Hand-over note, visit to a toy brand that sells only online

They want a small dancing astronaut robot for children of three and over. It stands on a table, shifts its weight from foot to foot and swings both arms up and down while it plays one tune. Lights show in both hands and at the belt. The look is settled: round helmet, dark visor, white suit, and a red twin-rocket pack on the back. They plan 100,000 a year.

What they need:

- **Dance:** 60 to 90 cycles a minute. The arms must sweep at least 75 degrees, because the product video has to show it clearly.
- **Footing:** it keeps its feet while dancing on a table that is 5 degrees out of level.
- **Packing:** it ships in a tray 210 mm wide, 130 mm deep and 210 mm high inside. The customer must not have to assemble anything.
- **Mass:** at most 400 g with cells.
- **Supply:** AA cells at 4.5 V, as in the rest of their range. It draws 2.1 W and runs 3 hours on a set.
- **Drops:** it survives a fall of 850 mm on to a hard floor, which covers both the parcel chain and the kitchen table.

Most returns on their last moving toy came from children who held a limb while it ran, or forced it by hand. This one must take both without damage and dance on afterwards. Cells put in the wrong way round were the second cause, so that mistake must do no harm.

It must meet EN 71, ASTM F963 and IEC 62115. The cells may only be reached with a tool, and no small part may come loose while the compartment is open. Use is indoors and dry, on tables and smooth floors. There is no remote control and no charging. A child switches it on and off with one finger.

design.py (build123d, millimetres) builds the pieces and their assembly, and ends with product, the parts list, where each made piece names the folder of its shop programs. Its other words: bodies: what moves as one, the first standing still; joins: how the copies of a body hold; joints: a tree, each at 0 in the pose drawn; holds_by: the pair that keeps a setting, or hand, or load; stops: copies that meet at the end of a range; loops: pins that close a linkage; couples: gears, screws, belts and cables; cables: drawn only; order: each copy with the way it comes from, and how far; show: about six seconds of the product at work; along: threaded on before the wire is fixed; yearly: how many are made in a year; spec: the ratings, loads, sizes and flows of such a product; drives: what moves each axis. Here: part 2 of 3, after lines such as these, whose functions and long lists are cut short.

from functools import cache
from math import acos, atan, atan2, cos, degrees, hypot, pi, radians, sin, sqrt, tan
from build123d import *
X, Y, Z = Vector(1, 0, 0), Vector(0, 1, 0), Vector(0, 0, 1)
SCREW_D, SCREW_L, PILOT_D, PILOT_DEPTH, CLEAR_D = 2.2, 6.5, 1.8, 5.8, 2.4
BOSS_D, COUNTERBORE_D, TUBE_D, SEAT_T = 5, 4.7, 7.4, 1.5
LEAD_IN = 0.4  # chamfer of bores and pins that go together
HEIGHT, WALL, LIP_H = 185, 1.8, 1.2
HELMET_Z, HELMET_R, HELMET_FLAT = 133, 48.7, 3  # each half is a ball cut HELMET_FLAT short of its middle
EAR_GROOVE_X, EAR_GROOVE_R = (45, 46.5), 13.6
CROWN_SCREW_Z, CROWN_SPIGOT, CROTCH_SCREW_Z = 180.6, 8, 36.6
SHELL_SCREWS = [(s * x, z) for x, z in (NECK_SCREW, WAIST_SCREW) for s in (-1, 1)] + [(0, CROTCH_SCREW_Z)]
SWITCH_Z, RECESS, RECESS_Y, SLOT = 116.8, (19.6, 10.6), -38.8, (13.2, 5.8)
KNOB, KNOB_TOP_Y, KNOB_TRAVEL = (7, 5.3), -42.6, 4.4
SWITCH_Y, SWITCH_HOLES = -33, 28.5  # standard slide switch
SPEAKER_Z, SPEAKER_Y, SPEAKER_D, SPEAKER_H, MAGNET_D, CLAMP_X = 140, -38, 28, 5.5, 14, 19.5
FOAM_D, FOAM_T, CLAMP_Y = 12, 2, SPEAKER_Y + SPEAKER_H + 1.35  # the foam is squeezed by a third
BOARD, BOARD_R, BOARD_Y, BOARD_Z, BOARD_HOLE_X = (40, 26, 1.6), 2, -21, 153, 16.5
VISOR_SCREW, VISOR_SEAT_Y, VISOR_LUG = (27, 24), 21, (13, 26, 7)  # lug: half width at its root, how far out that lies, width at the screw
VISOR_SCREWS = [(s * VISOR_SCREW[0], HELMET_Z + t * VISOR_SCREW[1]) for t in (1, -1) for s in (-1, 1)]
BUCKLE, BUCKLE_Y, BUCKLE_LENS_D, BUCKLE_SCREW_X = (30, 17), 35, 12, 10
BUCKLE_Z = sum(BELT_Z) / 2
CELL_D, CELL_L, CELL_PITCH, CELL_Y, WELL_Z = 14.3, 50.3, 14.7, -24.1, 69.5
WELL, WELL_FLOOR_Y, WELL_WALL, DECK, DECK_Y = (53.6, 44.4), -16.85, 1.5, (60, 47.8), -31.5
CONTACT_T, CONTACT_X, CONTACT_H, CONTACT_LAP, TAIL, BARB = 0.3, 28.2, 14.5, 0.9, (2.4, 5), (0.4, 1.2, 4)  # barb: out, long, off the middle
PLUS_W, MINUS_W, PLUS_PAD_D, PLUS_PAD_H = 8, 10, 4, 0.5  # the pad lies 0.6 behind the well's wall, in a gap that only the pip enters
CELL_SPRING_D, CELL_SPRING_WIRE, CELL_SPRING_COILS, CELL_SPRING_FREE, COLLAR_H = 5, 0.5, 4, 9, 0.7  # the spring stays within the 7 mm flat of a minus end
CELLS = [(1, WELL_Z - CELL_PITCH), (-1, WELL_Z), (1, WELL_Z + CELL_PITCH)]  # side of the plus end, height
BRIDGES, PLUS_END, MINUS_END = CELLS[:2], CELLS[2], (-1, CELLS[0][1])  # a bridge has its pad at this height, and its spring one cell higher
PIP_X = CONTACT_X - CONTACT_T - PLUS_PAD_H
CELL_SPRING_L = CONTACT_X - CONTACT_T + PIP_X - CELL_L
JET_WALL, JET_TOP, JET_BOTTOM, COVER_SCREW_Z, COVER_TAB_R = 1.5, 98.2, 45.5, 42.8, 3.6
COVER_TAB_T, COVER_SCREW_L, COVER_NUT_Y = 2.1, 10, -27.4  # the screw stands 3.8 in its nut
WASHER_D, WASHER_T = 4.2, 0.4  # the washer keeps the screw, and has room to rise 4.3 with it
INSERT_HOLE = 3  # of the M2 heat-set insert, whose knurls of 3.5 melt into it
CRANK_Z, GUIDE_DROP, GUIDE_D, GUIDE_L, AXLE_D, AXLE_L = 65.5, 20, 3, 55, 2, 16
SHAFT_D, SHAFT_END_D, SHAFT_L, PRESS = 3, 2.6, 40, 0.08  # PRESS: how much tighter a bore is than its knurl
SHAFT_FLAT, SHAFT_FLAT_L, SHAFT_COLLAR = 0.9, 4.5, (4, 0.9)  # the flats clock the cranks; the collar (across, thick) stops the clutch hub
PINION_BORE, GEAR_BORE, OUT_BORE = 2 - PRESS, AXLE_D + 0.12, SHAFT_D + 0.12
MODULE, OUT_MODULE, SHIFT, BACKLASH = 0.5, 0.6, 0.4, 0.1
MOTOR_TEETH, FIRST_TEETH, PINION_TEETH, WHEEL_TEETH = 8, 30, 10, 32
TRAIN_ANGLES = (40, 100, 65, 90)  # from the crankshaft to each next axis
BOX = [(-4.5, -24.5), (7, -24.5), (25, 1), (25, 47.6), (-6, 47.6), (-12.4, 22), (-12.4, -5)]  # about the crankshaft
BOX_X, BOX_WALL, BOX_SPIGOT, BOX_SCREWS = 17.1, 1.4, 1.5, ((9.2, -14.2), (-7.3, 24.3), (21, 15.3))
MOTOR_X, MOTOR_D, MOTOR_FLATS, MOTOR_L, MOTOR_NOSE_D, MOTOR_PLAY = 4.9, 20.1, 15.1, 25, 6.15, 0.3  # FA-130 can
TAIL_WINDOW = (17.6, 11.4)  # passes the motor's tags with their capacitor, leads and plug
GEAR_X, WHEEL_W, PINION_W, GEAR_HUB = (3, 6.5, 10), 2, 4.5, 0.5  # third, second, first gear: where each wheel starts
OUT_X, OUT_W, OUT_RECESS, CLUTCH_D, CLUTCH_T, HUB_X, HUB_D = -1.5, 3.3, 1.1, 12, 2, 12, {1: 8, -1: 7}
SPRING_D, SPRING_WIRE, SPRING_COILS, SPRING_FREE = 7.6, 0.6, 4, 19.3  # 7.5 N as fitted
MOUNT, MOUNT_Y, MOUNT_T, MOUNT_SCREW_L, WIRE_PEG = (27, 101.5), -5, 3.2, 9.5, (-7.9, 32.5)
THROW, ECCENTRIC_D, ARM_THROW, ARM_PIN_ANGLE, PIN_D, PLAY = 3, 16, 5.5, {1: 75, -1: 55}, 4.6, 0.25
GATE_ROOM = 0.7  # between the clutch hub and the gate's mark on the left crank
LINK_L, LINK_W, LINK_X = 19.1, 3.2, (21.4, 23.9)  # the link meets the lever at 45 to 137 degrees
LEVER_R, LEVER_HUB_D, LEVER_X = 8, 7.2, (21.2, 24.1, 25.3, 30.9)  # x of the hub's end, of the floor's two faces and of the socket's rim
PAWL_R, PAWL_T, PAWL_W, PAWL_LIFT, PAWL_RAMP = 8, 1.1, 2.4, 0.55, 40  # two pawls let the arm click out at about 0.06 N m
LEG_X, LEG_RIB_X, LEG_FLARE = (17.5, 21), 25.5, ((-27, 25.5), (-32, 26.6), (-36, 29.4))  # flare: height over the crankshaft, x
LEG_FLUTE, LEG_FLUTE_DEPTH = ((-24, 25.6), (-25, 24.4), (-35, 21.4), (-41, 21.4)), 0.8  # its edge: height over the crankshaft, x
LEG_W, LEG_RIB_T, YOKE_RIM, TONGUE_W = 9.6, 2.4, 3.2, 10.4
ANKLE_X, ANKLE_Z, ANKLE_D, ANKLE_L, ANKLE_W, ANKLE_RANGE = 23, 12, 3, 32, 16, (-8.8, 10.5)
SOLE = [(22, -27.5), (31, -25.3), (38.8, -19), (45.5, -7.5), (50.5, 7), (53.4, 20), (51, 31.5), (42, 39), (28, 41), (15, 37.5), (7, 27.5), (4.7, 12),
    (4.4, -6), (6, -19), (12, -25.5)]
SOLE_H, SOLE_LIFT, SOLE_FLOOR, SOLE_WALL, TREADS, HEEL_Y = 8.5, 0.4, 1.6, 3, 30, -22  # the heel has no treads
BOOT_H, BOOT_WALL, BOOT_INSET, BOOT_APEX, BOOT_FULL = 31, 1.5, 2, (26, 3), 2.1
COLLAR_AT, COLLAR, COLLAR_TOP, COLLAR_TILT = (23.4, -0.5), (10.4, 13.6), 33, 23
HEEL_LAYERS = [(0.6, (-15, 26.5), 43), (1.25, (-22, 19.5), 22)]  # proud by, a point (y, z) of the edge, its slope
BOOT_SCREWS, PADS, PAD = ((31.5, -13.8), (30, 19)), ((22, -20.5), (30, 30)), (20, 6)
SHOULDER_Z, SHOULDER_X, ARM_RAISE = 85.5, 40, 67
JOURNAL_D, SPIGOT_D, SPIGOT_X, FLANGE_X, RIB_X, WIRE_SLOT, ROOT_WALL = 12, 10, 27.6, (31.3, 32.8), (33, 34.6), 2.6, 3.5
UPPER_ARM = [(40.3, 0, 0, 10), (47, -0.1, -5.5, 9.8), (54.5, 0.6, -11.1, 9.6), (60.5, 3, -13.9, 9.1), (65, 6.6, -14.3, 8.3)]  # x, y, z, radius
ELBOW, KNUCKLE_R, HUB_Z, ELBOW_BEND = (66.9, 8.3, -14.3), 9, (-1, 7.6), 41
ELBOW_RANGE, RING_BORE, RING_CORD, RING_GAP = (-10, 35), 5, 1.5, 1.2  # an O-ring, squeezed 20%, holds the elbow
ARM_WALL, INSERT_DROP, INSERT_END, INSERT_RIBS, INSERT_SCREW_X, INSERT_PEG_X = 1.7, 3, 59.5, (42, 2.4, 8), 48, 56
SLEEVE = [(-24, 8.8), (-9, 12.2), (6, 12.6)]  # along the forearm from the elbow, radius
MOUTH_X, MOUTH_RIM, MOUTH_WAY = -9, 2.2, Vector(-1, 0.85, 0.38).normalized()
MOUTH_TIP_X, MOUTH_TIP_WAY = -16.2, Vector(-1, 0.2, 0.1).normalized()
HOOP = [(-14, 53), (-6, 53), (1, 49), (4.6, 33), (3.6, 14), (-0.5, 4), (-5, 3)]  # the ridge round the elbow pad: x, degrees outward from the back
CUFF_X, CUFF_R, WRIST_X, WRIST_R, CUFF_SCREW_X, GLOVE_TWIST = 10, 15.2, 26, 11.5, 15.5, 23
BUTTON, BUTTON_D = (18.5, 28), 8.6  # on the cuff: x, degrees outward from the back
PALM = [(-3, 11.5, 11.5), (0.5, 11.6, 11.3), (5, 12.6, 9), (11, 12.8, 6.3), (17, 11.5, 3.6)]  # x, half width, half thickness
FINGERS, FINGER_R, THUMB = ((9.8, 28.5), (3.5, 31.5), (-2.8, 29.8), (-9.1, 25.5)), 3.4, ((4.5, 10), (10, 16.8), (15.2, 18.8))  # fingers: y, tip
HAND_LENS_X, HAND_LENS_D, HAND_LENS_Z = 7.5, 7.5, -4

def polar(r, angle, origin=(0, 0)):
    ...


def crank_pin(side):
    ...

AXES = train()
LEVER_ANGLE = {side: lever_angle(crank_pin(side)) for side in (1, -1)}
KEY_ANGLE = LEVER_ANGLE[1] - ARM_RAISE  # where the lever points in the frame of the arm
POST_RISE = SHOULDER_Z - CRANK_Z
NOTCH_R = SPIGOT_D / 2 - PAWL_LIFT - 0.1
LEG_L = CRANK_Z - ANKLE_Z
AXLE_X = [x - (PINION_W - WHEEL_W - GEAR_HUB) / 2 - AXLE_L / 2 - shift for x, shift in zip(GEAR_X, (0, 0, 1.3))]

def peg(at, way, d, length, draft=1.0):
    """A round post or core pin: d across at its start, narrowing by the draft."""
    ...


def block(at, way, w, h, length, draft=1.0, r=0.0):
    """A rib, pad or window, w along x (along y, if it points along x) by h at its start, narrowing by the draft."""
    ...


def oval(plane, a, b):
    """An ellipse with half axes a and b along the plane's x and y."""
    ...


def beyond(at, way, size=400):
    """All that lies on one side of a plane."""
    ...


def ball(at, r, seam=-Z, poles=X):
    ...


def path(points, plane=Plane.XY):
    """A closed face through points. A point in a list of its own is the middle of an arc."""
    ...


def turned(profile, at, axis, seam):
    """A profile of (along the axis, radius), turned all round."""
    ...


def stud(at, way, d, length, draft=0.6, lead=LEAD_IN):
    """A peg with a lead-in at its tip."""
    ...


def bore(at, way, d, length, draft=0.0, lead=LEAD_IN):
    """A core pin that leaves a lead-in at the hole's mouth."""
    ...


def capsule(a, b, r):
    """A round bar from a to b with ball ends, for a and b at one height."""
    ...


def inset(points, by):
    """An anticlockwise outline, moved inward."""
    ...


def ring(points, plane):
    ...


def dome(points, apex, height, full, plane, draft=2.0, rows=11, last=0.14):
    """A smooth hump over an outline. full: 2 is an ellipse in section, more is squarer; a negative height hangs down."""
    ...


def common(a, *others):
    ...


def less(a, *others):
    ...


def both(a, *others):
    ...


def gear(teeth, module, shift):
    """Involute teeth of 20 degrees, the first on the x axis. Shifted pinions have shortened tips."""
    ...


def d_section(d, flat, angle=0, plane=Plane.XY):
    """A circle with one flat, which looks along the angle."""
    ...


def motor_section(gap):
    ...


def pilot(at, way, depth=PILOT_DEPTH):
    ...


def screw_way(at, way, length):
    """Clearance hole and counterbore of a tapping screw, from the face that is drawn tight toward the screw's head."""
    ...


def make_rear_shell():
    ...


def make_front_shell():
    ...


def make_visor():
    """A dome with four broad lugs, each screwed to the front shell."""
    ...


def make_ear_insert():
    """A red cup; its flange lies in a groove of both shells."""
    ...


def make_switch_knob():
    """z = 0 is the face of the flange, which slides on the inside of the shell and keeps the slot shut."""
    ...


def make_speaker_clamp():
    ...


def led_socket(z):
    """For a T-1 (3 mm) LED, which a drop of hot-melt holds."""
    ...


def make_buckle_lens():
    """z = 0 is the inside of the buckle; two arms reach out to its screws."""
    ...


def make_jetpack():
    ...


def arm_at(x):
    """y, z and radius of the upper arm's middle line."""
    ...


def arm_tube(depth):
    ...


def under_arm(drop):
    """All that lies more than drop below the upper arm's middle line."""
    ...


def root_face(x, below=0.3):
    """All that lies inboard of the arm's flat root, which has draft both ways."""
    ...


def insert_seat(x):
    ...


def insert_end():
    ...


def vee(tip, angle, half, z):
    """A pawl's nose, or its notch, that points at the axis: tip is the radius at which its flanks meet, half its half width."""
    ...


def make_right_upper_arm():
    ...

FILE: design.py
@cache
def make_right_arm_insert():
    """The ribbed black strip that closes the upper arm."""
    root, (first, pitch, count) = UPPER_ARM[0][0], INSERT_RIBS
    screw, pin = insert_seat(INSERT_SCREW_X), insert_seat(INSERT_PEG_X)
    with BuildPart() as strip:
        add(arm_tube(0.15))
        for x in (first + k * pitch for k in range(count)):
            y, z, r = arm_at(x)
            add(Solid.make_torus(r - 0.8, 1, Plane((x, y, z), x_dir=Z, z_dir=X)))
        add(under_arm(INSERT_DROP + 0.03), mode=Mode.INTERSECT)
        add([root_face(root + 0.1), insert_end(), peg((root - 1, 0, 0), X, JOURNAL_D + 0.3, ROOT_WALL + 1.2, 0)], mode=Mode.SUBTRACT)
        add(less(arm_tube(ARM_WALL), root_face(root + 1.7)), mode=Mode.SUBTRACT)
        add([common(peg(at, -Z, d, 12, -0.6), arm_tube(ARM_WALL / 2)) for at, d in ((screw, TUBE_D - 0.4), (pin, 3.4))])
        add(peg(pin, Z, 2.1, 2.5, 1))
        add(screw_way(screw, -Z, 12), mode=Mode.SUBTRACT)
    return strip.part


def sleeve_body(proud):
    return turned([(SLEEVE[0][0], 0), *[(x, r + proud) for x, r in SLEEVE], (CUFF_X + 1, SLEEVE[-1][1] + proud), (CUFF_X + 1.2, 0)], (0, 0, 0), X, Y)


def mouth(back):
    """All that the slanted mouth of the sleeve takes away, with its blunted tip."""
    return both(*[beyond(Vector(x, 0, 0) - way * back, way, size) for x, way, size in ((MOUTH_X, MOUTH_WAY, 120), (MOUTH_TIP_X, MOUTH_TIP_WAY, 90))])


def mouth_rim():
    """The raised rim round the mouth, seen from the back; its step leans for draft."""
    edge = [polar3(SLEEVE[1][1], angle) for angle in (12, 90, 168)]
    a, b, c = [(MOUTH_X - (MOUTH_RIM + p.dot(MOUTH_WAY)) / MOUTH_WAY.X, p.Y) for p in edge]
    return Solid.extrude(path([(a[0], 16), a, [b], c, (c[0], -16), (-40, -16), (-40, 16)], Plane.XY.offset(-1)), Vector(-0.6, 0, 17))


def sleeve_radius(x):
    (x0, r0), (x1, r1) = SLEEVE[:2] if x < SLEEVE[1][0] else SLEEVE[1:]
    return r0 + (r1 - r0) * (x - x0) / (x1 - x0)


def on_sleeve(x, angle, r):
    return Vector(x, 0, 0) + polar3(r, 90 + angle)


def sleeve_bore(side):
    """The inside of the sleeve, with a groove for the glove's flange."""
    r, end = SLEEVE[-1][1], WRIST_X
    neck = WRIST_R + 0.15
    bore = [(-30, 0), (-30, SLEEVE[0][1] - 1.8), *[(x, r - 1.4) for x, r in SLEEVE], (CUFF_X, r - 1.2), (CUFF_X + 2, CUFF_R - 1.8),
        (end - 5.3, CUFF_R - 2), (end - 5.2, neck), (end - 3.8, neck), (end - 3.7, neck + 1.4), (end - 1.9, neck + 1.4), (end - 1.8, neck),
        (end + 1, neck), (end + 1.7, 0)]
    return turned(bore, (0, 0, 0), X, -side * Z)


def sleeve_half(side):
    """side 1 is the back of the forearm, -1 the palm side."""
    r, end, way = SLEEVE[-1][1], WRIST_X, side * Z
    cuff = [(CUFF_X - 4.6, 0), (CUFF_X - 4.5, r - 0.5), [(CUFF_X - 3, r + 0.7)], (CUFF_X - 1.2, r + 1), (CUFF_X - 0.1, CUFF_R - 0.6),
        [(CUFF_X + 0.5, CUFF_R - 0.15)], (CUFF_X + 1.3, CUFF_R), (end - 1.6, CUFF_R - 0.4), [(end - 0.6, CUFF_R - 0.8)], (end - 0.1, CUFF_R - 1.8),
        (end + 0.3, 0)]
    with BuildPart() as half:
        add([sleeve_body(0), turned(cuff, (0, 0, 0), X, -way), common(sleeve_body(0.45), mouth_rim() if side > 0 else mouth(MOUTH_RIM))])
        split(bisect_by=Plane((0, 0, 0), z_dir=way), keep=Keep.TOP)
        if side > 0:
            line = Edge.make_spline([on_sleeve(x, angle, sleeve_radius(x) - 1.9) for x, angle in HOOP])
            add(Solid.sweep(Wire.make_circle(2.4, Plane(line @ 0, z_dir=line % 0)), line, make_solid=True))
            x, angle = BUTTON
            dimple = common(peg(on_sleeve(x, angle, CUFF_R) - Z * 5, Z, BUTTON_D, 10, -3),
                less(peg((CUFF_X, 0, 0), X, 40, 20, 0), peg((0, 0, 0), X, 2 * CUFF_R - 1.9, 40, 0)))
            add(less(dimple, ball(on_sleeve(x, angle, CUFF_R - 7.1), 7.3)), mode=Mode.SUBTRACT)
        add([sleeve_bore(side), mouth(0)], mode=Mode.SUBTRACT)

        # Elbow pin, cuff screw and the key of the glove
        limit = both(sleeve_body(-0.7), peg((CUFF_X + 0.5, 0, 0), X, 2 * CUFF_R - 2.4, 10, 0))
        if side > 0:
            pin = Vector(0, 0, HUB_Z[0])
            add([common(peg(at, Z, d, 16, -0.6), limit) for at, d in ((pin, BOSS_D - 0.1), ((0, 0, HUB_Z[1]), 6.6), ((CUFF_SCREW_X, 0, 0), BOSS_D - 0.4))])
            add([pilot(pin, Z, 11.5), pilot((CUFF_SCREW_X, 0, 0), Z, 12)], mode=Mode.SUBTRACT)
            add(block((end - 2.8, 0, WRIST_R + 0.45), Z, 2.6, 11, 1.3, 0))
        else:
            seats = ((0, 0, HUB_Z[0]), (CUFF_SCREW_X, 0, 0))
            add([common(peg(at, -Z, d, 16, -0.6), limit) for at, d in zip(seats, (TUBE_D + 0.2, TUBE_D - 0.2))])
            add([cut for at in seats for cut in screw_way(at, -Z, 16)], mode=Mode.SUBTRACT)
        pins = [(CUFF_X + 4.5, s * (CUFF_R - 2.7)) for s in (-1, 1)]
        add([common(peg((x, y, 0), way, 3.4, 9, -0.6), limit) for x, y in pins])
        if side > 0:
            add([peg((x, y, 0), Z, 1.5, 2.2, 0) for x, y in pins], mode=Mode.SUBTRACT)
        else:
            add([peg((x, y, 0), Z, 1.35, 1.6, 2) for x, y in pins])
    return half


@cache
def make_right_sleeve_back():
    return sleeve_half(1).part


@cache
def make_right_sleeve_front():
    return sleeve_half(-1).part


def palm_body(depth):
    rows = PALM if not depth else [(PALM[0][0] - 2, *PALM[0][1:]), *PALM[1:-1], (PALM[-1][0] - 2.5, 11.6, 4.3)]
    return Solid.make_loft([oval(Plane((x, 0, 0), x_dir=Y, z_dir=X), a - depth, b - depth) for x, a, b in rows])


GLOVE_PEGS = ((22, FINGERS[1][0]), (20, FINGERS[3][0]), THUMB[2])


def armour(length, top):
    pad = block((0, 0, 1.2), Z, length, 5.8, top - 1.2, 6, 1.4)
    return pad.fillet(0.6, pad.faces().sort_by(Axis.Z)[-1].edges())


def glove_half(side):
    """side 1 is the back of the hand, -1 the palm."""
    way, flange = side * Z, WRIST_R + 1.35
    with BuildPart() as half:
        add([palm_body(0), turned([(-3.68, 0), (-3.5, flange), (-2.1, flange), (-1.92, 0)], (0, 0, 0), X, -way)])
        add([capsule((9, y, 0), (tip - FINGER_R, y, 0), FINGER_R - 0.05 * (k % 2)) for k, (y, tip) in enumerate(FINGERS)])
        add([capsule((*a, 0), (*b, 0), FINGER_R + more) for a, b, more in zip(THUMB, THUMB[1:], (0.7, 0.3))])
        split(bisect_by=Plane((0, 0, 0), z_dir=way), keep=Keep.TOP)
        if side > 0:
            for y, tip in FINGERS:  # three armour pads on each finger, two on the thumb
                step, high = (tip - 10.6) / 3, 7 - abs(y) * 0.16
                add([Pos(9.2 + (k + 0.5) * step, y) * armour(step - 0.3, top) for k, top in enumerate((high, (high + 3.9) / 2 - 0.3, 3.9))])
            add([Pos(x, y) * Rot(0, 0, angle) * armour(4.4, top) for (x, y), angle, top in (((9.8, 14.6), 45, 4.9), ((14.4, 17.9), 35, 4.2))])
            add(beyond((0, 0, 0), polar3(WRIST_R + 0.35, 90 - GLOVE_TWIST), 20).moved(Pos(polar3(WRIST_R + 0.35, 90 - GLOVE_TWIST))), mode=Mode.SUBTRACT)
        add(palm_body(1.6), mode=Mode.SUBTRACT)

        # Seat of the palm light, and pegs
        if side > 0:
            add([common(peg((HAND_LENS_X, s * 4.1, HAND_LENS_Z + 1.05), Z, 2, 14, -0.6), palm_body(0.8)) for s in (-1, 1)])
            add([cut for x, y in GLOVE_PEGS for cut in (peg((x, y, 0), Z, 2, 2.4, 0), peg((x, y, 0), Z, 2.5, 0.5, 30))], mode=Mode.SUBTRACT)
        else:
            add(common(peg((HAND_LENS_X, 0, HAND_LENS_Z), -Z, HAND_LENS_D + 2.6, 8, -1), palm_body(0.8)))
            add(peg((HAND_LENS_X, 0, HAND_LENS_Z + 0.5), -Z, HAND_LENS_D, 9, 0), mode=Mode.SUBTRACT)
            add([peg((x, y, 0), Z, 1.88, 2, 0) for x, y in GLOVE_PEGS])
    return half


def polar3(r, angle):
    """A vector square to x, at an angle from y toward z."""
    return Vector(0, *polar(r, angle))


@cache
def make_right_glove_back():
    return glove_half(1).part


@cache
def make_right_glove_palm():
    return glove_half(-1).part


@cache
def make_hand_lens():
    r = HAND_LENS_D / 2 - 0.06
    with BuildPart() as lens:
        revolve(path([(0, -1), (r + 1.3, -1), (r + 1.3, 0), (r, 0), (r, 2.9), (r - 0.15, 3.6), [(r / 2, 4.4)], (0.5, 4.6), (0, 4.6)], Plane.XZ), Axis.Z)
        add(led_socket(-1), mode=Mode.SUBTRACT)
    return lens.part


# ---------------------------------------------------------------- legs; boots and soles stand on the floor under the ankle


def boot_dome(proud):
    return dome(inset(SOLE, BOOT_INSET - proud), BOOT_APEX, BOOT_H - SOLE_H + proud, BOOT_FULL, Plane.XY.offset(SOLE_H))


def collar(depth, draft):
    """The ankle collar, as wide as COLLAR at its top and leaning by the draft."""
    rows = []
    for z in (SOLE_H + 6, COLLAR_TOP + 8):
        more = (COLLAR_TOP - z) * tan(radians(draft)) - depth
        rows.append(oval(Plane((*COLLAR_AT, z)), COLLAR[0] + more, COLLAR[1] + more))
    return Solid.make_loft(rows, ruled=True)


def over_collar():
    """All that lies above the collar's rim, which rises outward."""
    return [beyond((*COLLAR_AT, COLLAR_TOP), Vector(-sin(radians(COLLAR_TILT)), 0, cos(radians(COLLAR_TILT)))),
        beyond((COLLAR_AT[0] + 8, 0, COLLAR_TOP + 3.3), Vector(0.5, 0, 1))]


@cache
def make_right_boot():
    with BuildPart() as boot:
        add(boot_dome(0))
        for proud, (y, z), slope in HEEL_LAYERS:  # the folds of the heel
            add(less(boot_dome(proud), beyond((0, y, z), polar3(1, 90 - slope))))
        add(less(collar(0, 7), *over_collar()))
        add([boot_dome(-BOOT_WALL), collar(1.2, 5)], mode=Mode.SUBTRACT)

        # Screw bosses, and ribs that shut the ankle pin in
        limit = boot_dome(-BOOT_WALL / 2)
        add([less(peg((x, y, SOLE_H - 1), Z, BOSS_D - 0.42, 25, -0.6), less(beyond((0, 0, SOLE_H + 3), Z), limit)) for x, y in BOOT_SCREWS])
        add([pilot((x, y, SOLE_H - 1), Z, 12) for x, y in BOOT_SCREWS], mode=Mode.SUBTRACT)
        add([common(block((ANKLE_X, s * (ANKLE_L / 2 - 1.4), ANKLE_Z + ANKLE_D / 2), Z, 6, 1.6, 20, -0.6), limit) for s in (-1, 1)])
    return boot.part


def pad_studs(x, y):
    return [(x + s * (PAD[0] - PAD[1]) / 2, y) for s in (-1, 1)]


@cache
def make_right_sole():
    floor = SOLE_LIFT + SOLE_FLOOR
    edge = lambda by, z: ring(inset(SOLE, by), Plane.XY.offset(z))
    with BuildPart() as sole:
        add(Solid.make_loft([edge(0.7, SOLE_LIFT), edge(0.15, SOLE_LIFT + 0.6), edge(0, SOLE_H - 0.7), edge(0.6, SOLE_H)], ruled=True))
        add(Solid.make_loft([edge(SOLE_WALL - 0.15, floor), edge(SOLE_WALL - 0.3, SOLE_H + 1)], ruled=True), mode=Mode.SUBTRACT)
        rim = edge(0, SOLE_LIFT - 0.1)
        add([Pos(rim @ (k / TREADS)) * Rot(0, 0, degrees(atan2((rim % (k / TREADS)).Y, (rim % (k / TREADS)).X))) * block((0, 0, 0), Z, 1.6, 1.5, 2, 5)
            for k in range(TREADS) if (rim @ (k / TREADS)).Y > HEEL_Y], mode=Mode.SUBTRACT)

        # Boxed cradles of the ankle pin, screw seats and the seats of the pads
        top, near, far = ANKLE_Z + ANKLE_D / 2, ANKLE_W / 2 + PLAY, ANKLE_L / 2 + PLAY
        for s in (-1, 1):
            add(block((ANKLE_X, s * (near + far + 1.2) / 2, top), -Z, 7.6, far + 1.2 - near, top - floor + 0.5, -0.6))
            add([block((ANKLE_X, s * (near + far + 0.6) / 2, floor + 1.2), Z, 4.4, far - near - 3.2, top, -0.6),
                block((ANKLE_X, s * (near + far - 1) / 2, top - ANKLE_D), Z, ANKLE_D + 0.05, far - near + 1, 4, -0.6)], mode=Mode.SUBTRACT)
        for x, y in BOOT_SCREWS:
            add(peg((x, y, SOLE_H), -Z, TUBE_D - 0.2, SOLE_H - floor + 0.5, -0.6))
            add([peg((x, y, SOLE_H - 1), Z, BOSS_D - 0.3, 2, 0), *screw_way((x, y, SOLE_H - 1), -Z, 8)], mode=Mode.SUBTRACT)
        for x, y in PADS:
            add(block((x, y, floor + 1), -Z, PAD[0] + 2.8, PAD[1] + 2.8, 1.5, 0, 4))
            add([block((x, y, SOLE_LIFT + 1.2), -Z, PAD[0] + 0.2, PAD[1] + 0.2, 2, 0, 2.9), *[peg((*at, 0), Z, 3, 5, 0) for at in pad_studs(x, y)]],
                mode=Mode.SUBTRACT)
    return sole.part


@cache
def make_sole_pad():
    """A grip pad whose two studs button through the sole."""
    top, neck = SOLE_LIFT + 1.2, SOLE_LIFT + SOLE_FLOOR + 1
    with BuildPart() as pad:
        add(block((0, 0, top), -Z, *PAD, top, 3, 2.8))
        add([turned([(top, 0), (top, 1.45), (neck, 1.45), (neck, 1.85), (neck + 0.3, 1.85), (neck + 1.3, 1), (neck + 1.3, 0)], (x, y, 0), Z, X)
            for x, y in pad_studs(0, 0)])
    return pad.part


def ankle_bore(length):
    """The ankle's bore with its lead-in, and so much of the side core outside it."""
    r, end = (ANKLE_D + 0.15) / 2, ANKLE_W / 2
    line = [(-end - 0.5, 0), (-end - 0.5, r), (end - LEAD_IN, r), (end, r + LEAD_IN), (end + length, r + LEAD_IN), (end + length, 0)]
    return turned(line, (0, -LEG_L, ANKLE_X), X, Z)


@cache
def make_leg():
    """A Scotch yoke: the eccentric runs in its cross slot, the guide rod and the shoulder post in its upright slots. z runs outward."""
    (a, b), knee, travel = LEG_X, LEG_FLARE[-1], 2 * THROW + 0.6
    with BuildPart() as leg:
        yoke, top = ECCENTRIC_D + 2 * YOKE_RIM, POST_RISE + THROW + PIN_D
        add(block((0, 0, a), Z, yoke + 2 * THROW, yoke, b - a, 0.6, yoke / 2 - 0.5))
        add(block((0, top / 2, a), Z, TONGUE_W, top, b - a, 0.6, TONGUE_W / 2 - 0.2))  # it keeps the link on the lever's pin
        add([block((0, -LEG_L / 2, a), Z, LEG_W, LEG_L, b - a, 0.6), block((0, -LEG_L, a), Z, ANKLE_W, 6.8, ANKLE_X + 3.4 - a, 0.6, 1)])
        rib = path([(-12.2, b - 0.5), (-13.4, LEG_RIB_X), *LEG_FLARE, (knee[0] - 3, knee[1]), (-LEG_L - 1, ANKLE_X + 3), (-LEG_L - 1.1, b - 0.5)],
            Plane.YZ.offset(-LEG_W))
        for s in (-1, 1):
            add(common(Solid.extrude(rib, X * 2 * LEG_W), block((s * (LEG_W - LEG_RIB_T - 0.4) / 2, -LEG_L / 2, b - 0.5), Z, LEG_RIB_T, 2 * LEG_L, 12, 0.6)))
        flute = path([(LEG_FLUTE[0][0], knee[1] + 1), *LEG_FLUTE, (LEG_FLUTE[-1][0] - 2, knee[1] + 1)], Plane.YZ)  # open to the outside
        for s in (-1, 1):
            add(less(Solid.extrude(flute, s * X * LEG_W), beyond((s * (LEG_W / 2 - LEG_FLUTE_DEPTH), 0, b), Vector(-s, 0, -0.01))), mode=Mode.SUBTRACT)
        add([ankle_bore(1), block((0, -LEG_L, a), Z, ANKLE_W - 3.6, 3.2, 2.2, 2)], mode=Mode.SUBTRACT)
        slots = ((0, ECCENTRIC_D + travel, ECCENTRIC_D), (-GUIDE_DROP, GUIDE_D, GUIDE_D + travel), (POST_RISE, PIN_D, PIN_D + travel))
        add([block((0, y, a), Z, w + 0.2, h + 0.2, b - a, -0.6, min(w, h) / 2 - 0.2) for y, w, h in slots], mode=Mode.SUBTRACT)
    return leg.part


# ---------------------------------------------------------------- the drive: local x is forward, y up, z along the axles


def box_face(depth, z):
    wire = Wire.make_polygon([(x, y, 0) for x, y in BOX])
    wire = wire.fillet_2d(5, wire.vertices())
    return Pos(0, 0, z) * Face(wire.offset_2d(-depth) if depth else wire)


def gearbox_half(side):
    """side 1 is the right half; the two meet at the motor's front face."""
    way, split_at, floor = side * Z, MOTOR_X, BOX_X - BOX_WALL
    deep = BOX_X - side * split_at
    with BuildPart() as half:
        extrude(box_face(0, split_at), deep, dir=way, taper=0.6)
        extrude(box_face(BOX_WALL, split_at), deep - BOX_WALL, dir=way, taper=0.6, mode=Mode.SUBTRACT)
        add([peg((x, y, split_at), way, TUBE_D - 0.4, deep - 1, -0.6) for x, y in BOX_SCREWS])

        # Bearings of the crankshaft, seats of the guide rod and the axles
        add([peg((x, y, side * (HUB_X + 1)), way, d + 3, floor - HUB_X, -1) for x, y, d in ((0, 0, HUB_D[side]), (0, -GUIDE_DROP, GUIDE_D))])
        for y, d in ((0, HUB_D[side] + 0.12), (-GUIDE_DROP, GUIDE_D + 0.05)):
            add([peg((0, y, side * HUB_X), way, d, 8, -0.6), peg((0, y, side * BOX_X), -way, d + 2 * LEAD_IN + 0.1, 0.6, 45)], mode=Mode.SUBTRACT)
        add(peg((0, -GUIDE_DROP, side * (HUB_X + 1)), way, GUIDE_D + 2 * LEAD_IN, 0.6, 45), mode=Mode.SUBTRACT)
        for k, (at, wheel, axle) in enumerate(zip(AXES[1:4], GEAR_X, AXLE_X)):
            top = wheel + WHEEL_W + GEAR_HUB + 0.4 if side > 0 else wheel - PINION_W - 0.2
            end = axle + AXLE_L + 0.1 if side > 0 else axle - 0.1
            add(peg((*at, top), way, 4.1, floor - side * top + 0.5, -0.5))
            add(bore((*at, top), way, AXLE_D + 0.12, side * (end - top), 0.55), mode=Mode.SUBTRACT)
            if BOX_X - side * end > 3 and k < 2:
                add(peg((*at, end + side * 1.2), way, 1.9, BOX_X, -0.6), mode=Mode.SUBTRACT)

        # The shoulder post, which guides the leg and carries the lever, and a peg behind which the hand's leads are fixed
        face = side * (LEVER_X[2] + 0.1)
        add([stud((0, POST_RISE, side * floor), way, PIN_D + 0.1, abs(face) - floor, 0.5), peg((*WIRE_PEG, side * floor), way, 2.2, 6)])
        add(pilot((0, POST_RISE, face), -way, abs(face) - BOX_X), mode=Mode.SUBTRACT)

        # The motor's tail lies in a pocket with a window, its can between three ribs and an axle's seat, its nose in an open collar
        at, (u, v) = Pos(*AXES[4]), AXES[4]
        if side > 0:
            add(less(peg((u, v, split_at + 0.1), way, 9.4, deep - 1, -0.6), bore((u, v, split_at + 0.1), way, MOTOR_NOSE_D + 0.1, 2.5, lead=0.6),
                peg((u, v, split_at + 2), way, MOTOR_NOSE_D + 0.15, deep, -0.6), peg((*AXES[3], split_at), way, MODULE * (FIRST_TEETH + 2) + 0.8, deep, 0.6)))
        else:
            tail = split_at - MOTOR_L - MOTOR_PLAY
            extrude(at * Pos(0, 0, 0.5 - BOX_X) * motor_section(1.5), BOX_WALL - tail - BOX_X + 0.5, dir=way, taper=0.6)
            ribs = ((u - MOTOR_D / 2 - 1.4, v, 3.6, 1.2), (u + MOTOR_D / 2 + 0.9, v, 2, 1.2), (u, v + MOTOR_FLATS / 2 + 0.7, 1.2, 1.8))
            add([block((x, y, 0), way, w, h, floor + 0.5, -0.5) for x, y, w, h in ribs])
            extrude(at * Pos(0, 0, split_at + 1) * motor_section(0.36), MOTOR_L + MOTOR_PLAY + 1, dir=way, taper=0.55, mode=Mode.SUBTRACT)
            extrude(at * motor_section(0.9), 1.5, dir=way, taper=30, mode=Mode.SUBTRACT)
            add(block((u, v, tail + 1), way, *TAIL_WINDOW, 4, 0, 3), mode=Mode.SUBTRACT)

        # Screws between the halves, two of them in spigots, and the ear that the rear shell carries
        for k, (x, y) in enumerate(BOX_SCREWS):
            spigot = BOX_SPIGOT * (k < 2)
            if side > 0:
                add(screw_way((x, y, split_at + spigot), way, deep) + ([bore((x, y, split_at), way, 4.5, spigot + 0.1)] if spigot else []), mode=Mode.SUBTRACT)
            else:
                if spigot:
                    add(stud((x, y, split_at - 1), Z, 4.4, spigot + 1, 0, 0.3))
                add([pilot((x, y, split_at + spigot), way), peg((x, y, split_at - PILOT_DEPTH - 1.2), way, COUNTERBORE_D - 0.4, deep, -0.6)],
                    mode=Mode.SUBTRACT)
        x, y = MOUNT_Y + MOUNT_T / 2, MOUNT[1] - CRANK_Z
        add(block((x, y, side * (MOUNT[0] + 2.6)), -way, MOUNT_T, 7, MOUNT[0] + 3 - BOX_X, -0.5))
        add(block((x, y, side * (MOUNT[0] - CLEAR_D / 2)), way, MOUNT_T + 2, CLEAR_D, 5, -0.6), mode=Mode.SUBTRACT)
    return half


@cache
def make_right_gearbox():
    return gearbox_half(1).part


@cache
def make_left_gearbox():
    return gearbox_half(-1).part


@cache
def make_motor_pinion():
    with BuildPart() as pinion:
        extrude(gear(MOTOR_TEETH, MODULE, SHIFT), PINION_W, dir=Z)
        add(peg((0, 0, 0), -Z, 4.4, 2.5))
        add([peg((0, 0, -2.5), Z, PINION_BORE, 8, 0), peg((0, 0, -2.5), Z, 2.4, 0.3, 40)], mode=Mode.SUBTRACT)
    return pinion.part


def compound_gear(teeth, pinion_module):
    """z = 0 lies between wheel and pinion."""
    with BuildPart() as wheel:
        extrude(gear(teeth, MODULE, -SHIFT), WHEEL_W, dir=Z)
        extrude(gear(PINION_TEETH, pinion_module, SHIFT), PINION_W, dir=-Z)
        add(peg((0, 0, WHEEL_W - 0.6), Z, MODULE * teeth - 4.6, 1, -10), mode=Mode.SUBTRACT)
        add(peg((0, 0, WHEEL_W - 0.6), Z, 4.8, GEAR_HUB + 0.6, 5))
        add(bore((0, 0, -PINION_W), Z, GEAR_BORE, 8, lead=0.3), mode=Mode.SUBTRACT)
    return wheel


@cache
def make_first_gear():
    return compound_gear(FIRST_TEETH, MODULE).part


@cache
def make_second_gear():
    return compound_gear(WHEEL_TEETH, MODULE).part


@cache
def make_third_gear():
    return compound_gear(WHEEL_TEETH, OUT_MODULE).part


def clutch_teeth(z, gap):
    """Six ridges with flanks of 45 degrees, which push the output gear aside against its spring at about 0.065 N m in grease."""
    tooth = path([(-1.3 - gap, -0.2), (1.3 + gap, -0.2), (0.25 + gap, 0.85 + gap), (-0.25 - gap, 0.85 + gap)], Plane.YZ.offset(3.2 - 4 * gap))
    return [Pos(0, 0, z) * Rot(0, 0, 60 * k) * Solid.extrude(tooth, X * (CLUTCH_D / 2 - 3.6 + 8 * gap)) for k in range(6)]


@cache
def make_output_gear():
    """It is free to turn and slide on the crankshaft; its sleeve guides the spring."""
    with BuildPart() as wheel:
        extrude(gear(WHEEL_TEETH, OUT_MODULE, -SHIFT), OUT_W, dir=Z)
        add(peg((0, 0, OUT_W - OUT_RECESS), Z, 14.4, 2, -10), mode=Mode.SUBTRACT)
        add(peg((0, 0, OUT_W - OUT_RECESS), Z, SPRING_D - 2 * SPRING_WIRE - 0.3, 5, 0.6))
        add(clutch_teeth(0, 0.03) + [bore((0, 0, 0), Z, OUT_BORE, 9, lead=0.3)], mode=Mode.SUBTRACT)
    return wheel.part


@cache
def make_clutch_hub():
    """It is pressed on the middle knurl of the crankshaft, up to the collar; z = 0 is the face with the ridges."""
    with BuildPart() as hub:
        add([peg((0, 0, 0), -Z, CLUTCH_D, CLUTCH_T), peg((0, 0, -CLUTCH_T), -Z, 6.2, HUB_X + OUT_X - CLUTCH_T - GATE_ROOM, 0.6)])
        add(clutch_teeth(0, 0))
        seat = SHAFT_COLLAR[1] + 0.2
        add([peg((0, 0, 0), -Z, SHAFT_COLLAR[0] + 0.3, seat, 0), bore((0, 0, -seat), -Z, SHAFT_D - PRESS, HUB_X, lead=0.3)], mode=Mode.SUBTRACT)
    return hub.part


SPRING_L = HUB_X - OUT_X - OUT_W + OUT_RECESS


@cache
def make_clutch_spring():
    return tube(SPRING_D, SPRING_D - 2 * SPRING_WIRE, 0, SPRING_L)


SHAFT_END = [(HUB_X - 0.4, SHAFT_D / 2), (HUB_X, SHAFT_END_D / 2), (SHAFT_L / 2 - 0.4, SHAFT_END_D / 2), (SHAFT_L / 2, SHAFT_END_D / 2 - 0.3)]  # z, radius
SHAFT_MIDDLE = [(OUT_X - 0.2 - back, d / 2) for back, d in ((SHAFT_COLLAR[1], SHAFT_D), SHAFT_COLLAR[::-1], (0, SHAFT_COLLAR[0]), (0, SHAFT_D))]
SHAFT_FLAT_X = SHAFT_L / 2 - SHAFT_FLAT_L


@cache
def make_crankshaft():
    """A flat at each end finds its crank before the knurl behind it bites; the clutch hub has a knurl and a collar."""
    with BuildPart() as shaft:
        add(round_part(*[(-z, r) for z, r in SHAFT_END[::-1]], *SHAFT_MIDDLE, *SHAFT_END))
        add([block((SHAFT_FLAT + 1, 0, s * SHAFT_FLAT_X), s * Z, 2, 4, SHAFT_FLAT_L, 0) for s in (-1, 1)], mode=Mode.SUBTRACT)
    return shaft.part


def crank(side):
    """A journal, the leg's eccentric and the pin of the arm link. The journals differ, so the two cannot be swapped; their flats set them half a turn apart."""
    face, pin = LEG_X[1] + 0.2, polar(ARM_THROW, ARM_PIN_ANGLE[side])
    with BuildPart() as part:
        add([peg((THROW, 0, face), -Z, ECCENTRIC_D, face - BOX_X - 0.2, 0.6), stud((0, 0, BOX_X + 0.3), -Z, HUB_D[side], BOX_X + 0.3 - HUB_X, lead=0.3)])
        add(stud((*pin, face), Z, PIN_D, LEVER_X[1] - face, lead=0.3))
        add(bore((0, 0, HUB_X), Z, SHAFT_END_D - PRESS, SHAFT_FLAT_X + 0.3 - HUB_X), mode=Mode.SUBTRACT)
        extrude(d_section(SHAFT_END_D - PRESS, SHAFT_FLAT, 90 - 90 * side, Plane.XY.offset(HUB_X + 1)), SHAFT_L / 2 - HUB_X - 1, dir=Z, mode=Mode.SUBTRACT)
        add([pilot((*pin, LEVER_X[1]), -Z), peg((THROW + 2.8, -2.2, face - 2.4), Z, 6, 3, -2)], mode=Mode.SUBTRACT)
    return part


@cache
def make_right_crank():
    return crank(1).part


@cache
def make_left_crank():
    return crank(-1).part

@cache
def make_arm_link():
    """From the crank pin along x to the lever; it goes on either way round."""
    a, b = LINK_X
    with BuildPart() as link:
        with BuildSketch(Plane.XY.offset(a)):
            with Locations((0, 0), (LINK_L, 0)):
                Circle(PIN_D / 2 + 1.5)
            with Locations((LINK_L / 2, 0)):
                Rectangle(LINK_L, LINK_W)
            with Locations((0, 0), (LINK_L, 0)):
                Circle((PIN_D + 0.15) / 2, mode=Mode.SUBTRACT)
        extrude(amount=b - a)
    return link.part


def pawl_arm(s, z, thick):
    """The section of a pawl's spring, from the lever's root to its nose."""
    inner, outer, angles = PAWL_R - thick / 2, PAWL_R + thick / 2, (18, 60, 100)
    arc = lambda r, way: [polar(r, s * angles[::way][0]), [polar(r, s * angles[1])], polar(r, s * angles[::way][2])]
    return path(arc(inner, 1) + arc(outer, -1), Plane.XY.offset(z)).outer_wire()


@cache
def make_shoulder_lever():
    """It turns on the gearbox's post. Its socket centres the arm, and two sprung pawls drive it.
    A forced arm clicks out and slips as far as its stops, against which the next stroke clicks it in again."""
    a, b, c, d = LEVER_X
    socket = SPIGOT_D + 0.2
    with BuildPart() as lever:
        add([peg((0, 0, b), -Z, LEVER_HUB_D, b - a, 0.6), peg((0, 0, b), Z, socket + 2.6, d - b, 0.6)])
        add([block((LEVER_R + 0.3, 0, b), Z, 5.6, PIN_D + 1.6, d - b, 0.6, 1.5), stud((LEVER_R, 0, b), -Z, PIN_D, b - LINK_X[0], lead=0.3)])
        add([bore((0, 0, d), -Z, socket + 0.1, d - c, 0.5), bore((0, 0, a), Z, PIN_D + 0.2, c - a, 0.5)], mode=Mode.SUBTRACT)
        add([block((LEVER_R + 0.5, 0, c + 0.3), Z, 2.4, PIN_D - 1.4, d - c, -0.6, 0.6), peg((LEVER_R + 0.3, 0, c + 0.3), -Z, 1.8, 2.8)], mode=Mode.SUBTRACT)
        for s in (-1, 1):
            add(block((0, s * (LEVER_HUB_D / 2 + 2.05), b), Z, PAWL_W + 2.2, 4, d - b, -0.6), mode=Mode.SUBTRACT)
            add(Solid.make_loft([pawl_arm(s, b, PAWL_T + 0.06), pawl_arm(s, d, PAWL_T - 0.06)], ruled=True))
            extrude(vee(NOTCH_R - 0.04, s * 90, PAWL_W / 2, b), d - b, dir=Z)
    return lever.part


# ---------------------------------------------------------------- contacts and board


def contact_outline(low, high, tail):
    """A plate from y = low to high, with the cell's axis at x = 0 and the well's floor toward -x. The barbs on its edges bite into the well."""
    (out, long, off), half = BARB, CONTACT_H / 2
    barbs = [(x + along, rise) for x in (-off, off) for along, rise in ((-long, 0), (0, out), (long, 0))]
    edge = lambda y, s: [(s * x, y - s * rise) for x, rise in ((-half, 0), *barbs, (half, 0))]
    tag = [(-half, TAIL[0] / 2), (-half - TAIL[1], TAIL[0] / 2), (-half - TAIL[1], -TAIL[0] / 2), (-half, -TAIL[0] / 2)]
    return edge(low, 1) + edge(high, -1) + tag * tail


CONTACTS = {  # edges, tail, and where the pad for a plus end and the collar for a spring stand
    "bridge": (-PLUS_W / 2, CELL_PITCH + MINUS_W / 2, False, [0], [CELL_PITCH]),
    "plus": (-PLUS_W / 2, PLUS_W / 2, True, [0], []),
    "minus": (-MINUS_W / 2, MINUS_W / 2, True, [], [0]),
}
TAIL_EYE = (1.3 - TAIL[1] - CONTACT_H / 2, 0)
SOLDER_GAP = 0.1
COLLAR_D = CELL_SPRING_D - 2 * (CELL_SPRING_WIRE + SOLDER_GAP)  # it centres the spring, whose end coil is soldered round it


def contact(kind):
    low, high, tail, pads, collars = CONTACTS[kind]
    t = CONTACT_T
    with BuildPart() as plate:
        extrude(path(contact_outline(low, high, tail)), t, dir=Z)
        for y in pads:
            add(peg((0, y, t), Z, PLUS_PAD_D + 2 * PLUS_PAD_H, PLUS_PAD_H, 45))
            add(peg((0, y, 0), Z, PLUS_PAD_D + 2 * PLUS_PAD_H, PLUS_PAD_H, 45), mode=Mode.SUBTRACT)
        for y in collars:
            add(peg((0, y, t), Z, COLLAR_D, COLLAR_H, 0))
            add(peg((0, y, 0), Z, COLLAR_D - t, t + COLLAR_H, 0), mode=Mode.SUBTRACT)
        if tail:
            add(peg((*TAIL_EYE, 0), Z, 1, t, 0), mode=Mode.SUBTRACT)
    return plate


@cache
def make_bridge_contact():
    return contact("bridge").part


@cache
def make_end_contact():
    return contact("plus").part


@cache
def make_spring_contact():
    return contact("minus").part


@cache
def make_cell_spring():
    """It presses a minus end with 5 to 7 N, over the whole tolerance of an LR6."""
    return tube(CELL_SPRING_D, CELL_SPRING_D - 2 * CELL_SPRING_WIRE, 0, CELL_SPRING_L)


@cache
def make_board():
    with BuildPart() as board:
        with BuildSketch():
            RectangleRounded(*BOARD[:2], BOARD_R)
            with Locations((-BOARD_HOLE_X, 0), (BOARD_HOLE_X, 0)):
                Circle(CLEAR_D / 2, mode=Mode.SUBTRACT)
        extrude(amount=BOARD[2])
    return board.part


# ---------------------------------------------------------------- bought parts, to their sizes


def round_part(*profile):
    """A turned part from (z, radius) along its outside."""
    with BuildPart() as part:
        revolve(path([(r, z) for z, r in ((profile[0][0], 0), *profile, (profile[-1][0], 0))], Plane.XZ), Axis.Z)
    return part.part


def cross_head(top, *profile):
    with BuildPart() as screw:
        add(round_part(*profile))
        add([block((0, 0, top), -Z, w, h, 1, 12) for w, h in ((2.4, 0.65), (0.65, 2.4))], mode=Mode.SUBTRACT)
    return screw.part


def tapping_screw(length):
    return cross_head(1.83, (-length, 0.2), (1.76 - length, 1.1), (0, 1.1), (0, 2.1), (1.06, 2.1), (1.83, 1.4))


@cache
def make_screw():
    return tapping_screw(SCREW_L)


@cache
def make_mounting_screw():
    return tapping_screw(MOUNT_SCREW_L)


@cache
def make_flanged_screw():
    return cross_head(1.8, (-5, 0.2), (-3.8, 1.1), (0, 1.1), (0, 3.2), (0.5, 3.2), (0.5, 2), (1.1, 2), (1.8, 1.4))


@cache
def make_cover_screw():
    return cross_head(1.6, (-COVER_SCREW_L, 0.75), (0.24 - COVER_SCREW_L, 1), (0, 1), (0, 2), (0.72, 2), (1.6, 1.2))


def tube(outer, inner, low, high):
    with BuildPart() as part:
        with BuildSketch(Plane.XY.offset(low)):
            Circle(outer / 2)
            Circle(inner / 2, mode=Mode.SUBTRACT)
        extrude(amount=high - low)
    return part.part


def make_cover_nut():
    """As set, at the size of its hole."""
    return tube(INSERT_HOLE, 2, -4, 0)


def make_retaining_washer():
    return tube(WASHER_D, 2, 0, WASHER_T)


def make_speaker_foam():
    return tube(FOAM_D, 6, -FOAM_T, 0)


@cache
def make_elbow_ring():
    with BuildPart() as o_ring:
        Torus((RING_BORE + RING_CORD) / 2, RING_CORD / 2)
    return o_ring.part


def dowel(d, length):
    return round_part((0, 0.4 * d), (d / 10, d / 2), (length - d / 10, d / 2), (length, 0.4 * d))


@cache
def make_cell():
    return round_part((0, 6.75), (0.5, CELL_D / 2), (48.6, CELL_D / 2), (49.1, 6.75), (49.1, 2.55), (CELL_L, 2.55))


@cache
def make_led():
    with BuildPart() as led:
        revolve(path([(0, 0), (1.9, 0), (1.9, 1), (1.5, 1), (1.5, 3.66), [polar(1.5, 45, (0, 3.66))], (0, 5.16)], Plane.XZ), Axis.Z)
        add([block((s * 1.25, 0, 0), -Z, 0.5, 0.5, 4, 0) for s in (-1, 1)])
    return led.part


@cache
def make_motor():
    with BuildPart() as can:
        extrude(motor_section(0), MOTOR_L, dir=-Z)
        add([peg((0, 0, 0), Z, MOTOR_NOSE_D, 1.6, 0), peg((0, 0, -MOTOR_L), -Z, 10, 2, 0)])
        add([block((s * 7.6, 0, -MOTOR_L), -Z, 0.4, 1.8, 3, 0) for s in (-1, 1)])
        add(peg((0, 0, 1.6), -Z, 2.1, MOTOR_L, 0), mode=Mode.SUBTRACT)
    return can.part


@cache
def make_motor_shaft():
    return round_part((1.7 - MOTOR_L, 1), (9.3, 1), (9.5, 0.8))


@cache
def make_speaker():
    """z = 0 is the rim that lies on its seat; two solder tags stand on the basket."""
    with BuildPart() as speaker:
        add(round_part((0, SPEAKER_D / 2), (2, SPEAKER_D / 2), (2.8, MAGNET_D / 2), (SPEAKER_H, MAGNET_D / 2)))
        add(peg((0, 0, 0), Z, SPEAKER_D - 3, 1.2, 75), mode=Mode.SUBTRACT)
        add([block((s * 3, -11, 2), Z, 2, 2, 0.9, 0) for s in (-1, 1)])
    return speaker.part


@cache
def make_switch():
    """z = 0 is the face of its mounting plate."""
    with BuildPart() as switch:
        add([block((0, 0, 0), -Z, SWITCH_HOLES + 5.5, 7.5, 0.6, 0, 1), block((0, 0, 0), -Z, 17, 7.5, 6, 0)])
        add([block((x, 0, -6), -Z, 0.5, 1.8, 3, 0) for x in (-4.4, 0, 4.4)])
        add([block((0, 0, 0), -Z, 3.3 + KNOB_TRAVEL, 3.2, 1, 0), block((0, 0, -0.6), -Z, 7 + KNOB_TRAVEL + 0.1, 5.2, 3, 0)], mode=Mode.SUBTRACT)
        add([peg((s * SWITCH_HOLES / 2, 0, 0), -Z, CLEAR_D, 1, 0) for s in (-1, 1)], mode=Mode.SUBTRACT)
    return switch.part


@cache
def make_switch_slider():
    with BuildPart() as slider:
        add([block((0, 0, -0.65), -Z, 7, 5, 2.9, 0), block((0, 0, -0.65), Z, 3.3, 2.9, 5.2, 0)])
    return slider.part


def left(make):
    """The mirror image of a right-hand piece."""
    with BuildPart() as part:
        add(mirror(make(), Plane.YZ, mode=Mode.PRIVATE))
    return part.part


def make_left_upper_arm():
    return left(make_right_upper_arm)


def make_left_arm_insert():
    return left(make_right_arm_insert)


def make_left_sleeve_back():
    return left(make_right_sleeve_back)


def make_left_sleeve_front():
    return left(make_right_sleeve_front)


def make_left_glove_back():
    return left(make_right_glove_back)


def make_left_glove_palm():
    return left(make_right_glove_palm)


def make_left_boot():
    return left(make_right_boot)


def make_left_sole():
    return left(make_right_sole)


# ---------------------------------------------------------------- where the pieces stand; side 1 is the right, -1 the left

SIDES = {1: "right", -1: "left"}


def facing(at, way, x_dir=None):
    return Location(Plane(Vector(at), x_dir=x_dir or (Y if abs(way.X) > 0.9 else X), z_dir=way))


def across(at=(0, 0), x=0, angle=0, side=1):
    """On an axis along x, given about the crankshaft."""
    return facing((x, at[0], CRANK_Z + at[1]), side * X, side * Y) * Rot(0, 0, angle)


def contact_place(s, z, x_dir):
    return facing((s * CONTACT_X, CELL_Y, z), -s * X, x_dir)


def gear_angles():
    """How each gear is turned so that its teeth mesh, from the output gear to the motor."""
    angles = [0]
    for line, wheel, pinion in zip(TRAIN_ANGLES, (WHEEL_TEETH,) * 3 + (FIRST_TEETH,), (PINION_TEETH,) * 3 + (MOTOR_TEETH,)):
        angles.append((line + 180 - (angles[-1] - line) * wheel / pinion + 180 / pinion) % 360)
    return angles


def arm_place(s):
    return Pos(0, 0, SHOULDER_Z) * Rot(LEVER_ANGLE[s] - KEY_ANGLE, 0, 0)


def forearm_place(s):
    return arm_place(s) * Pos(s * ELBOW[0], *ELBOW[1:]) * Rot(0, 0, s * ELBOW_BEND)


def glove_place(s):
    return forearm_place(s) * Pos(s * WRIST_X, 0, 0) * Rot(GLOVE_TWIST, 0, 0)


def lever_pin(s):
    return polar(LEVER_R, LEVER_ANGLE[s], (0, SHOULDER_Z))


def link_place(s):
    (y0, z0), (y1, z1) = crank_pin(s), lever_pin(s)
    return across((y0, z0 - CRANK_Z), 0, degrees(atan2(z1 - z0, s * (y1 - y0))), s)


def handed(s, point):
    x, y, z = point
    return Vector(s * x, y, z)


def spot(place, point):
    return tuple((place * Pos(point)).position)


def heading(place, way):
    return tuple(Vector(spot(place, way)) - place.position)


GEAR_ANGLES = gear_angles()
BOARD_PLACE = facing((0, BOARD_Y, BOARD_Z), Y, -X)
SOCKETS = {  # x on the board, pin pitch, height: JST ZH for the LEDs, Molex PicoBlade for the speaker, JST XH for the supply and JST PH for the motor
    "right hand": (-16, 1.5, 4.5), "buckle": (-10.4, 1.5, 4.5), "speaker": (-4.9, 1.25, 4.2),
    "supply": (2.1, 2.5, 7), "motor": (9.9, 2, 6), "left hand": (16.2, 1.5, 4.5),
}
SOCKET_Y = -7.4
FLIP = Rot(180, 0, 0)


if __name__ == "__main__":
    screw, flanged = make_screw(), make_flanged_screw()
    assembly = Compound(children=[
        Pos() * make_rear_shell(),  # Rear shell-1
        Pos() * make_front_shell(),  # Front shell-1
        Pos() * make_visor(),  # Visor-1
        facing((0, DECK_Y, 0), -Y) * make_jetpack(),  # Jetpack-1
        *[facing((s * EAR_GROOVE_X[0], 0, HELMET_Z), s * X) * make_ear_insert() for s in SIDES],  # Ear insert
        facing((-KNOB_TRAVEL / 2, RECESS_Y + 1.4, SWITCH_Z), -Y) * make_switch_knob(),  # Switch knob-1
        facing((0, SWITCH_Y, SWITCH_Z), -Y) * make_switch(),  # Switch-1
        facing((-KNOB_TRAVEL / 2, SWITCH_Y, SWITCH_Z), -Y) * make_switch_slider(),  # Switch slider-1
        facing((0, SPEAKER_Y, SPEAKER_Z), Y, -X) * make_speaker(),  # Speaker-1
        facing((0, CLAMP_Y, SPEAKER_Z), Y) * make_speaker_foam(),  # Speaker foam-1
        facing((0, CLAMP_Y, SPEAKER_Z), Y) * make_speaker_clamp(),  # Speaker clamp-1
        BOARD_PLACE * make_board(),  # Board-1
        facing((0, BUCKLE_Y - WALL, BUCKLE_Z), Y) * make_buckle_lens(),  # Buckle lens-1
        *[contact_place(s, z, -s * Y) * make_bridge_contact() for s, z in BRIDGES],  # Bridge contact
        contact_place(*PLUS_END, -Y) * make_end_contact(),  # End contact-1
        contact_place(*MINUS_END, -Y) * make_spring_contact(),  # Spring contact-1
        *[contact_place(-s, z, -Y) * Pos(0, 0, CONTACT_T) * make_cell_spring() for s, z in CELLS],  # Cell spring
        *[facing((s * (PIP_X - CELL_L), CELL_Y, z), s * X) * make_cell() for s, z in CELLS],  # Cell
        facing((0, COVER_NUT_Y, COVER_SCREW_Z), -Y) * make_cover_nut(),  # Cover nut-1
        facing((0, COVER_NUT_Y, COVER_SCREW_Z), -Y) * make_retaining_washer(),  # Retaining washer-1
        facing((0, DECK_Y - COVER_TAB_T, COVER_SCREW_Z), -Y) * Rot(0, 0, 30) * make_cover_screw(),  # Cover screw-1
        *[facing(at, -Y) * screw for at in [(x, -SEAT_T, z) for x, z in SHELL_SCREWS] + [(0, -CROWN_SPIGOT - SEAT_T, CROWN_SCREW_Z)]],  # Shell screw
        *[facing((x, VISOR_SEAT_Y - SEAT_T, z), -Y) * screw for x, z in VISOR_SCREWS],  # Visor screw
        *[facing((s * BUCKLE_SCREW_X, BUCKLE_Y - 7 - SEAT_T, BUCKLE_Z), -Y) * screw for s in SIDES],  # Lens screw
        *[facing((s * SWITCH_HOLES / 2, SWITCH_Y + 0.6, SWITCH_Z), Y) * screw for s in SIDES],  # Switch screw
        *[facing((s * CLAMP_X, CLAMP_Y + SEAT_T, SPEAKER_Z), Y) * screw for s in SIDES],  # Clamp screw
        *[facing((s * BOARD_HOLE_X, BOARD_Y + BOARD[2], BOARD_Z), Y) * screw for s in SIDES],  # Board screw
        *[facing((s * MOUNT[0], MOUNT_Y + MOUNT_T + 0.03, MOUNT[1]), Y) * make_mounting_screw() for s in SIDES],  # Mounting screw
        across() * make_right_gearbox(),  # Right gearbox half-1
        across() * make_left_gearbox(),  # Left gearbox half-1
        *[across(at, MOTOR_X + SEAT_T + BOX_SPIGOT * (k < 2)) * screw for k, at in enumerate(BOX_SCREWS)],  # Gearbox screw
        across(AXES[4], MOTOR_X) * make_motor(),  # Motor-1
        across(AXES[4], MOTOR_X) * make_motor_shaft(),  # Motor shaft-1
        across(AXES[4], MOTOR_X + 9.2 - PINION_W, GEAR_ANGLES[4]) * make_motor_pinion(),  # Motor pinion-1
        across(AXES[3], GEAR_X[2], GEAR_ANGLES[3]) * make_first_gear(),  # First gear-1
        across(AXES[2], GEAR_X[1], GEAR_ANGLES[2]) * make_second_gear(),  # Second gear-1
        across(AXES[1], GEAR_X[0], GEAR_ANGLES[1]) * make_third_gear(),  # Third gear-1
        *[across(at, x) * dowel(AXLE_D, AXLE_L) for at, x in zip(AXES[1:4], AXLE_X)],  # Gear axle
        across(x=OUT_X) * make_output_gear(),  # Output gear-1
        across(x=OUT_X) * make_clutch_hub(),  # Clutch hub-1
        across(x=HUB_X - SPRING_L) * make_clutch_spring(),  # Clutch spring-1
        across() * make_crankshaft(),  # Crankshaft-1
        across(side=1) * make_right_crank(),  # Right crank-1
        across(side=-1) * make_left_crank(),  # Left crank-1
        across((0, -GUIDE_DROP), -GUIDE_L / 2) * dowel(GUIDE_D, GUIDE_L),  # Guide rod-1
        *[link_place(s) * make_arm_link() for s in SIDES],  # Arm link
        *[across((0, SHOULDER_Z - CRANK_Z), 0, 90 - s * (90 - LEVER_ANGLE[s]), s) * make_shoulder_lever() for s in SIDES],  # Shoulder lever
        *[facing((s * LEVER_X[1], *crank_pin(s)), s * X) * flanged for s in SIDES],  # Crank screw
        *[across(side=s) * make_leg() for s in SIDES],  # Leg bar
        *[across((0, POST_RISE), s * (LEVER_X[2] + 0.1), 0, s) * flanged for s in SIDES],  # Guide screw
        *[facing((s * ANKLE_X, -ANKLE_L / 2, ANKLE_Z), Y) * dowel(ANKLE_D, ANKLE_L) for s in SIDES],  # Ankle pin
        Pos() * make_right_boot(),  # Right boot-1
        Pos() * make_left_boot(),  # Left boot-1
        Pos() * make_right_sole(),  # Right sole-1
        Pos() * make_left_sole(),  # Left sole-1
        *[Pos(s * x, y, 0) * make_sole_pad() for s in SIDES for x, y in PADS],  # Sole pad
        *[Pos(s * x, y, SOLE_H - 1 - SEAT_T) * FLIP * screw for s in SIDES for x, y in BOOT_SCREWS],  # Sole screw
        arm_place(1) * make_right_upper_arm(),  # Right upper arm-1
        arm_place(-1) * make_left_upper_arm(),  # Left upper arm-1
        arm_place(1) * make_right_arm_insert(),  # Right arm insert-1
        arm_place(-1) * make_left_arm_insert(),  # Left arm insert-1
        *[arm_place(s) * Pos(handed(s, insert_seat(INSERT_SCREW_X) - Z * SEAT_T)) * FLIP * screw for s in SIDES],  # Insert screw
        forearm_place(1) * make_right_sleeve_back(),  # Right sleeve back-1
        forearm_place(-1) * make_left_sleeve_back(),  # Left sleeve back-1
        forearm_place(1) * make_right_sleeve_front(),  # Right sleeve front-1
        forearm_place(-1) * make_left_sleeve_front(),  # Left sleeve front-1
        *[forearm_place(s) * Pos(0, 0, HUB_Z[0] + RING_GAP / 2) * make_elbow_ring() for s in SIDES],  # Elbow ring
        *[forearm_place(s) * Pos(0, 0, HUB_Z[0] - SEAT_T) * FLIP * screw for s in SIDES],  # Elbow screw
        *[forearm_place(s) * Pos(s * CUFF_SCREW_X, 0, -SEAT_T) * FLIP * screw for s in SIDES],  # Cuff screw
        glove_place(1) * make_right_glove_back(),  # Right glove back-1
        glove_place(-1) * make_left_glove_back(),  # Left glove back-1
        glove_place(1) * make_right_glove_palm(),  # Right glove palm-1
        glove_place(-1) * make_left_glove_palm(),  # Left glove palm-1
        *[glove_place(s) * Pos(s * HAND_LENS_X, 0, HAND_LENS_Z) * FLIP * make_hand_lens() for s in SIDES],  # Hand lens
        *[glove_place(s) * Pos(s * HAND_LENS_X, 0, HAND_LENS_Z + 2) * FLIP * make_led() for s in SIDES],  # Hand LED
        facing((0, BUCKLE_Y - 6, BUCKLE_Z), Y) * make_led(),  # Buckle LED-1
    ])
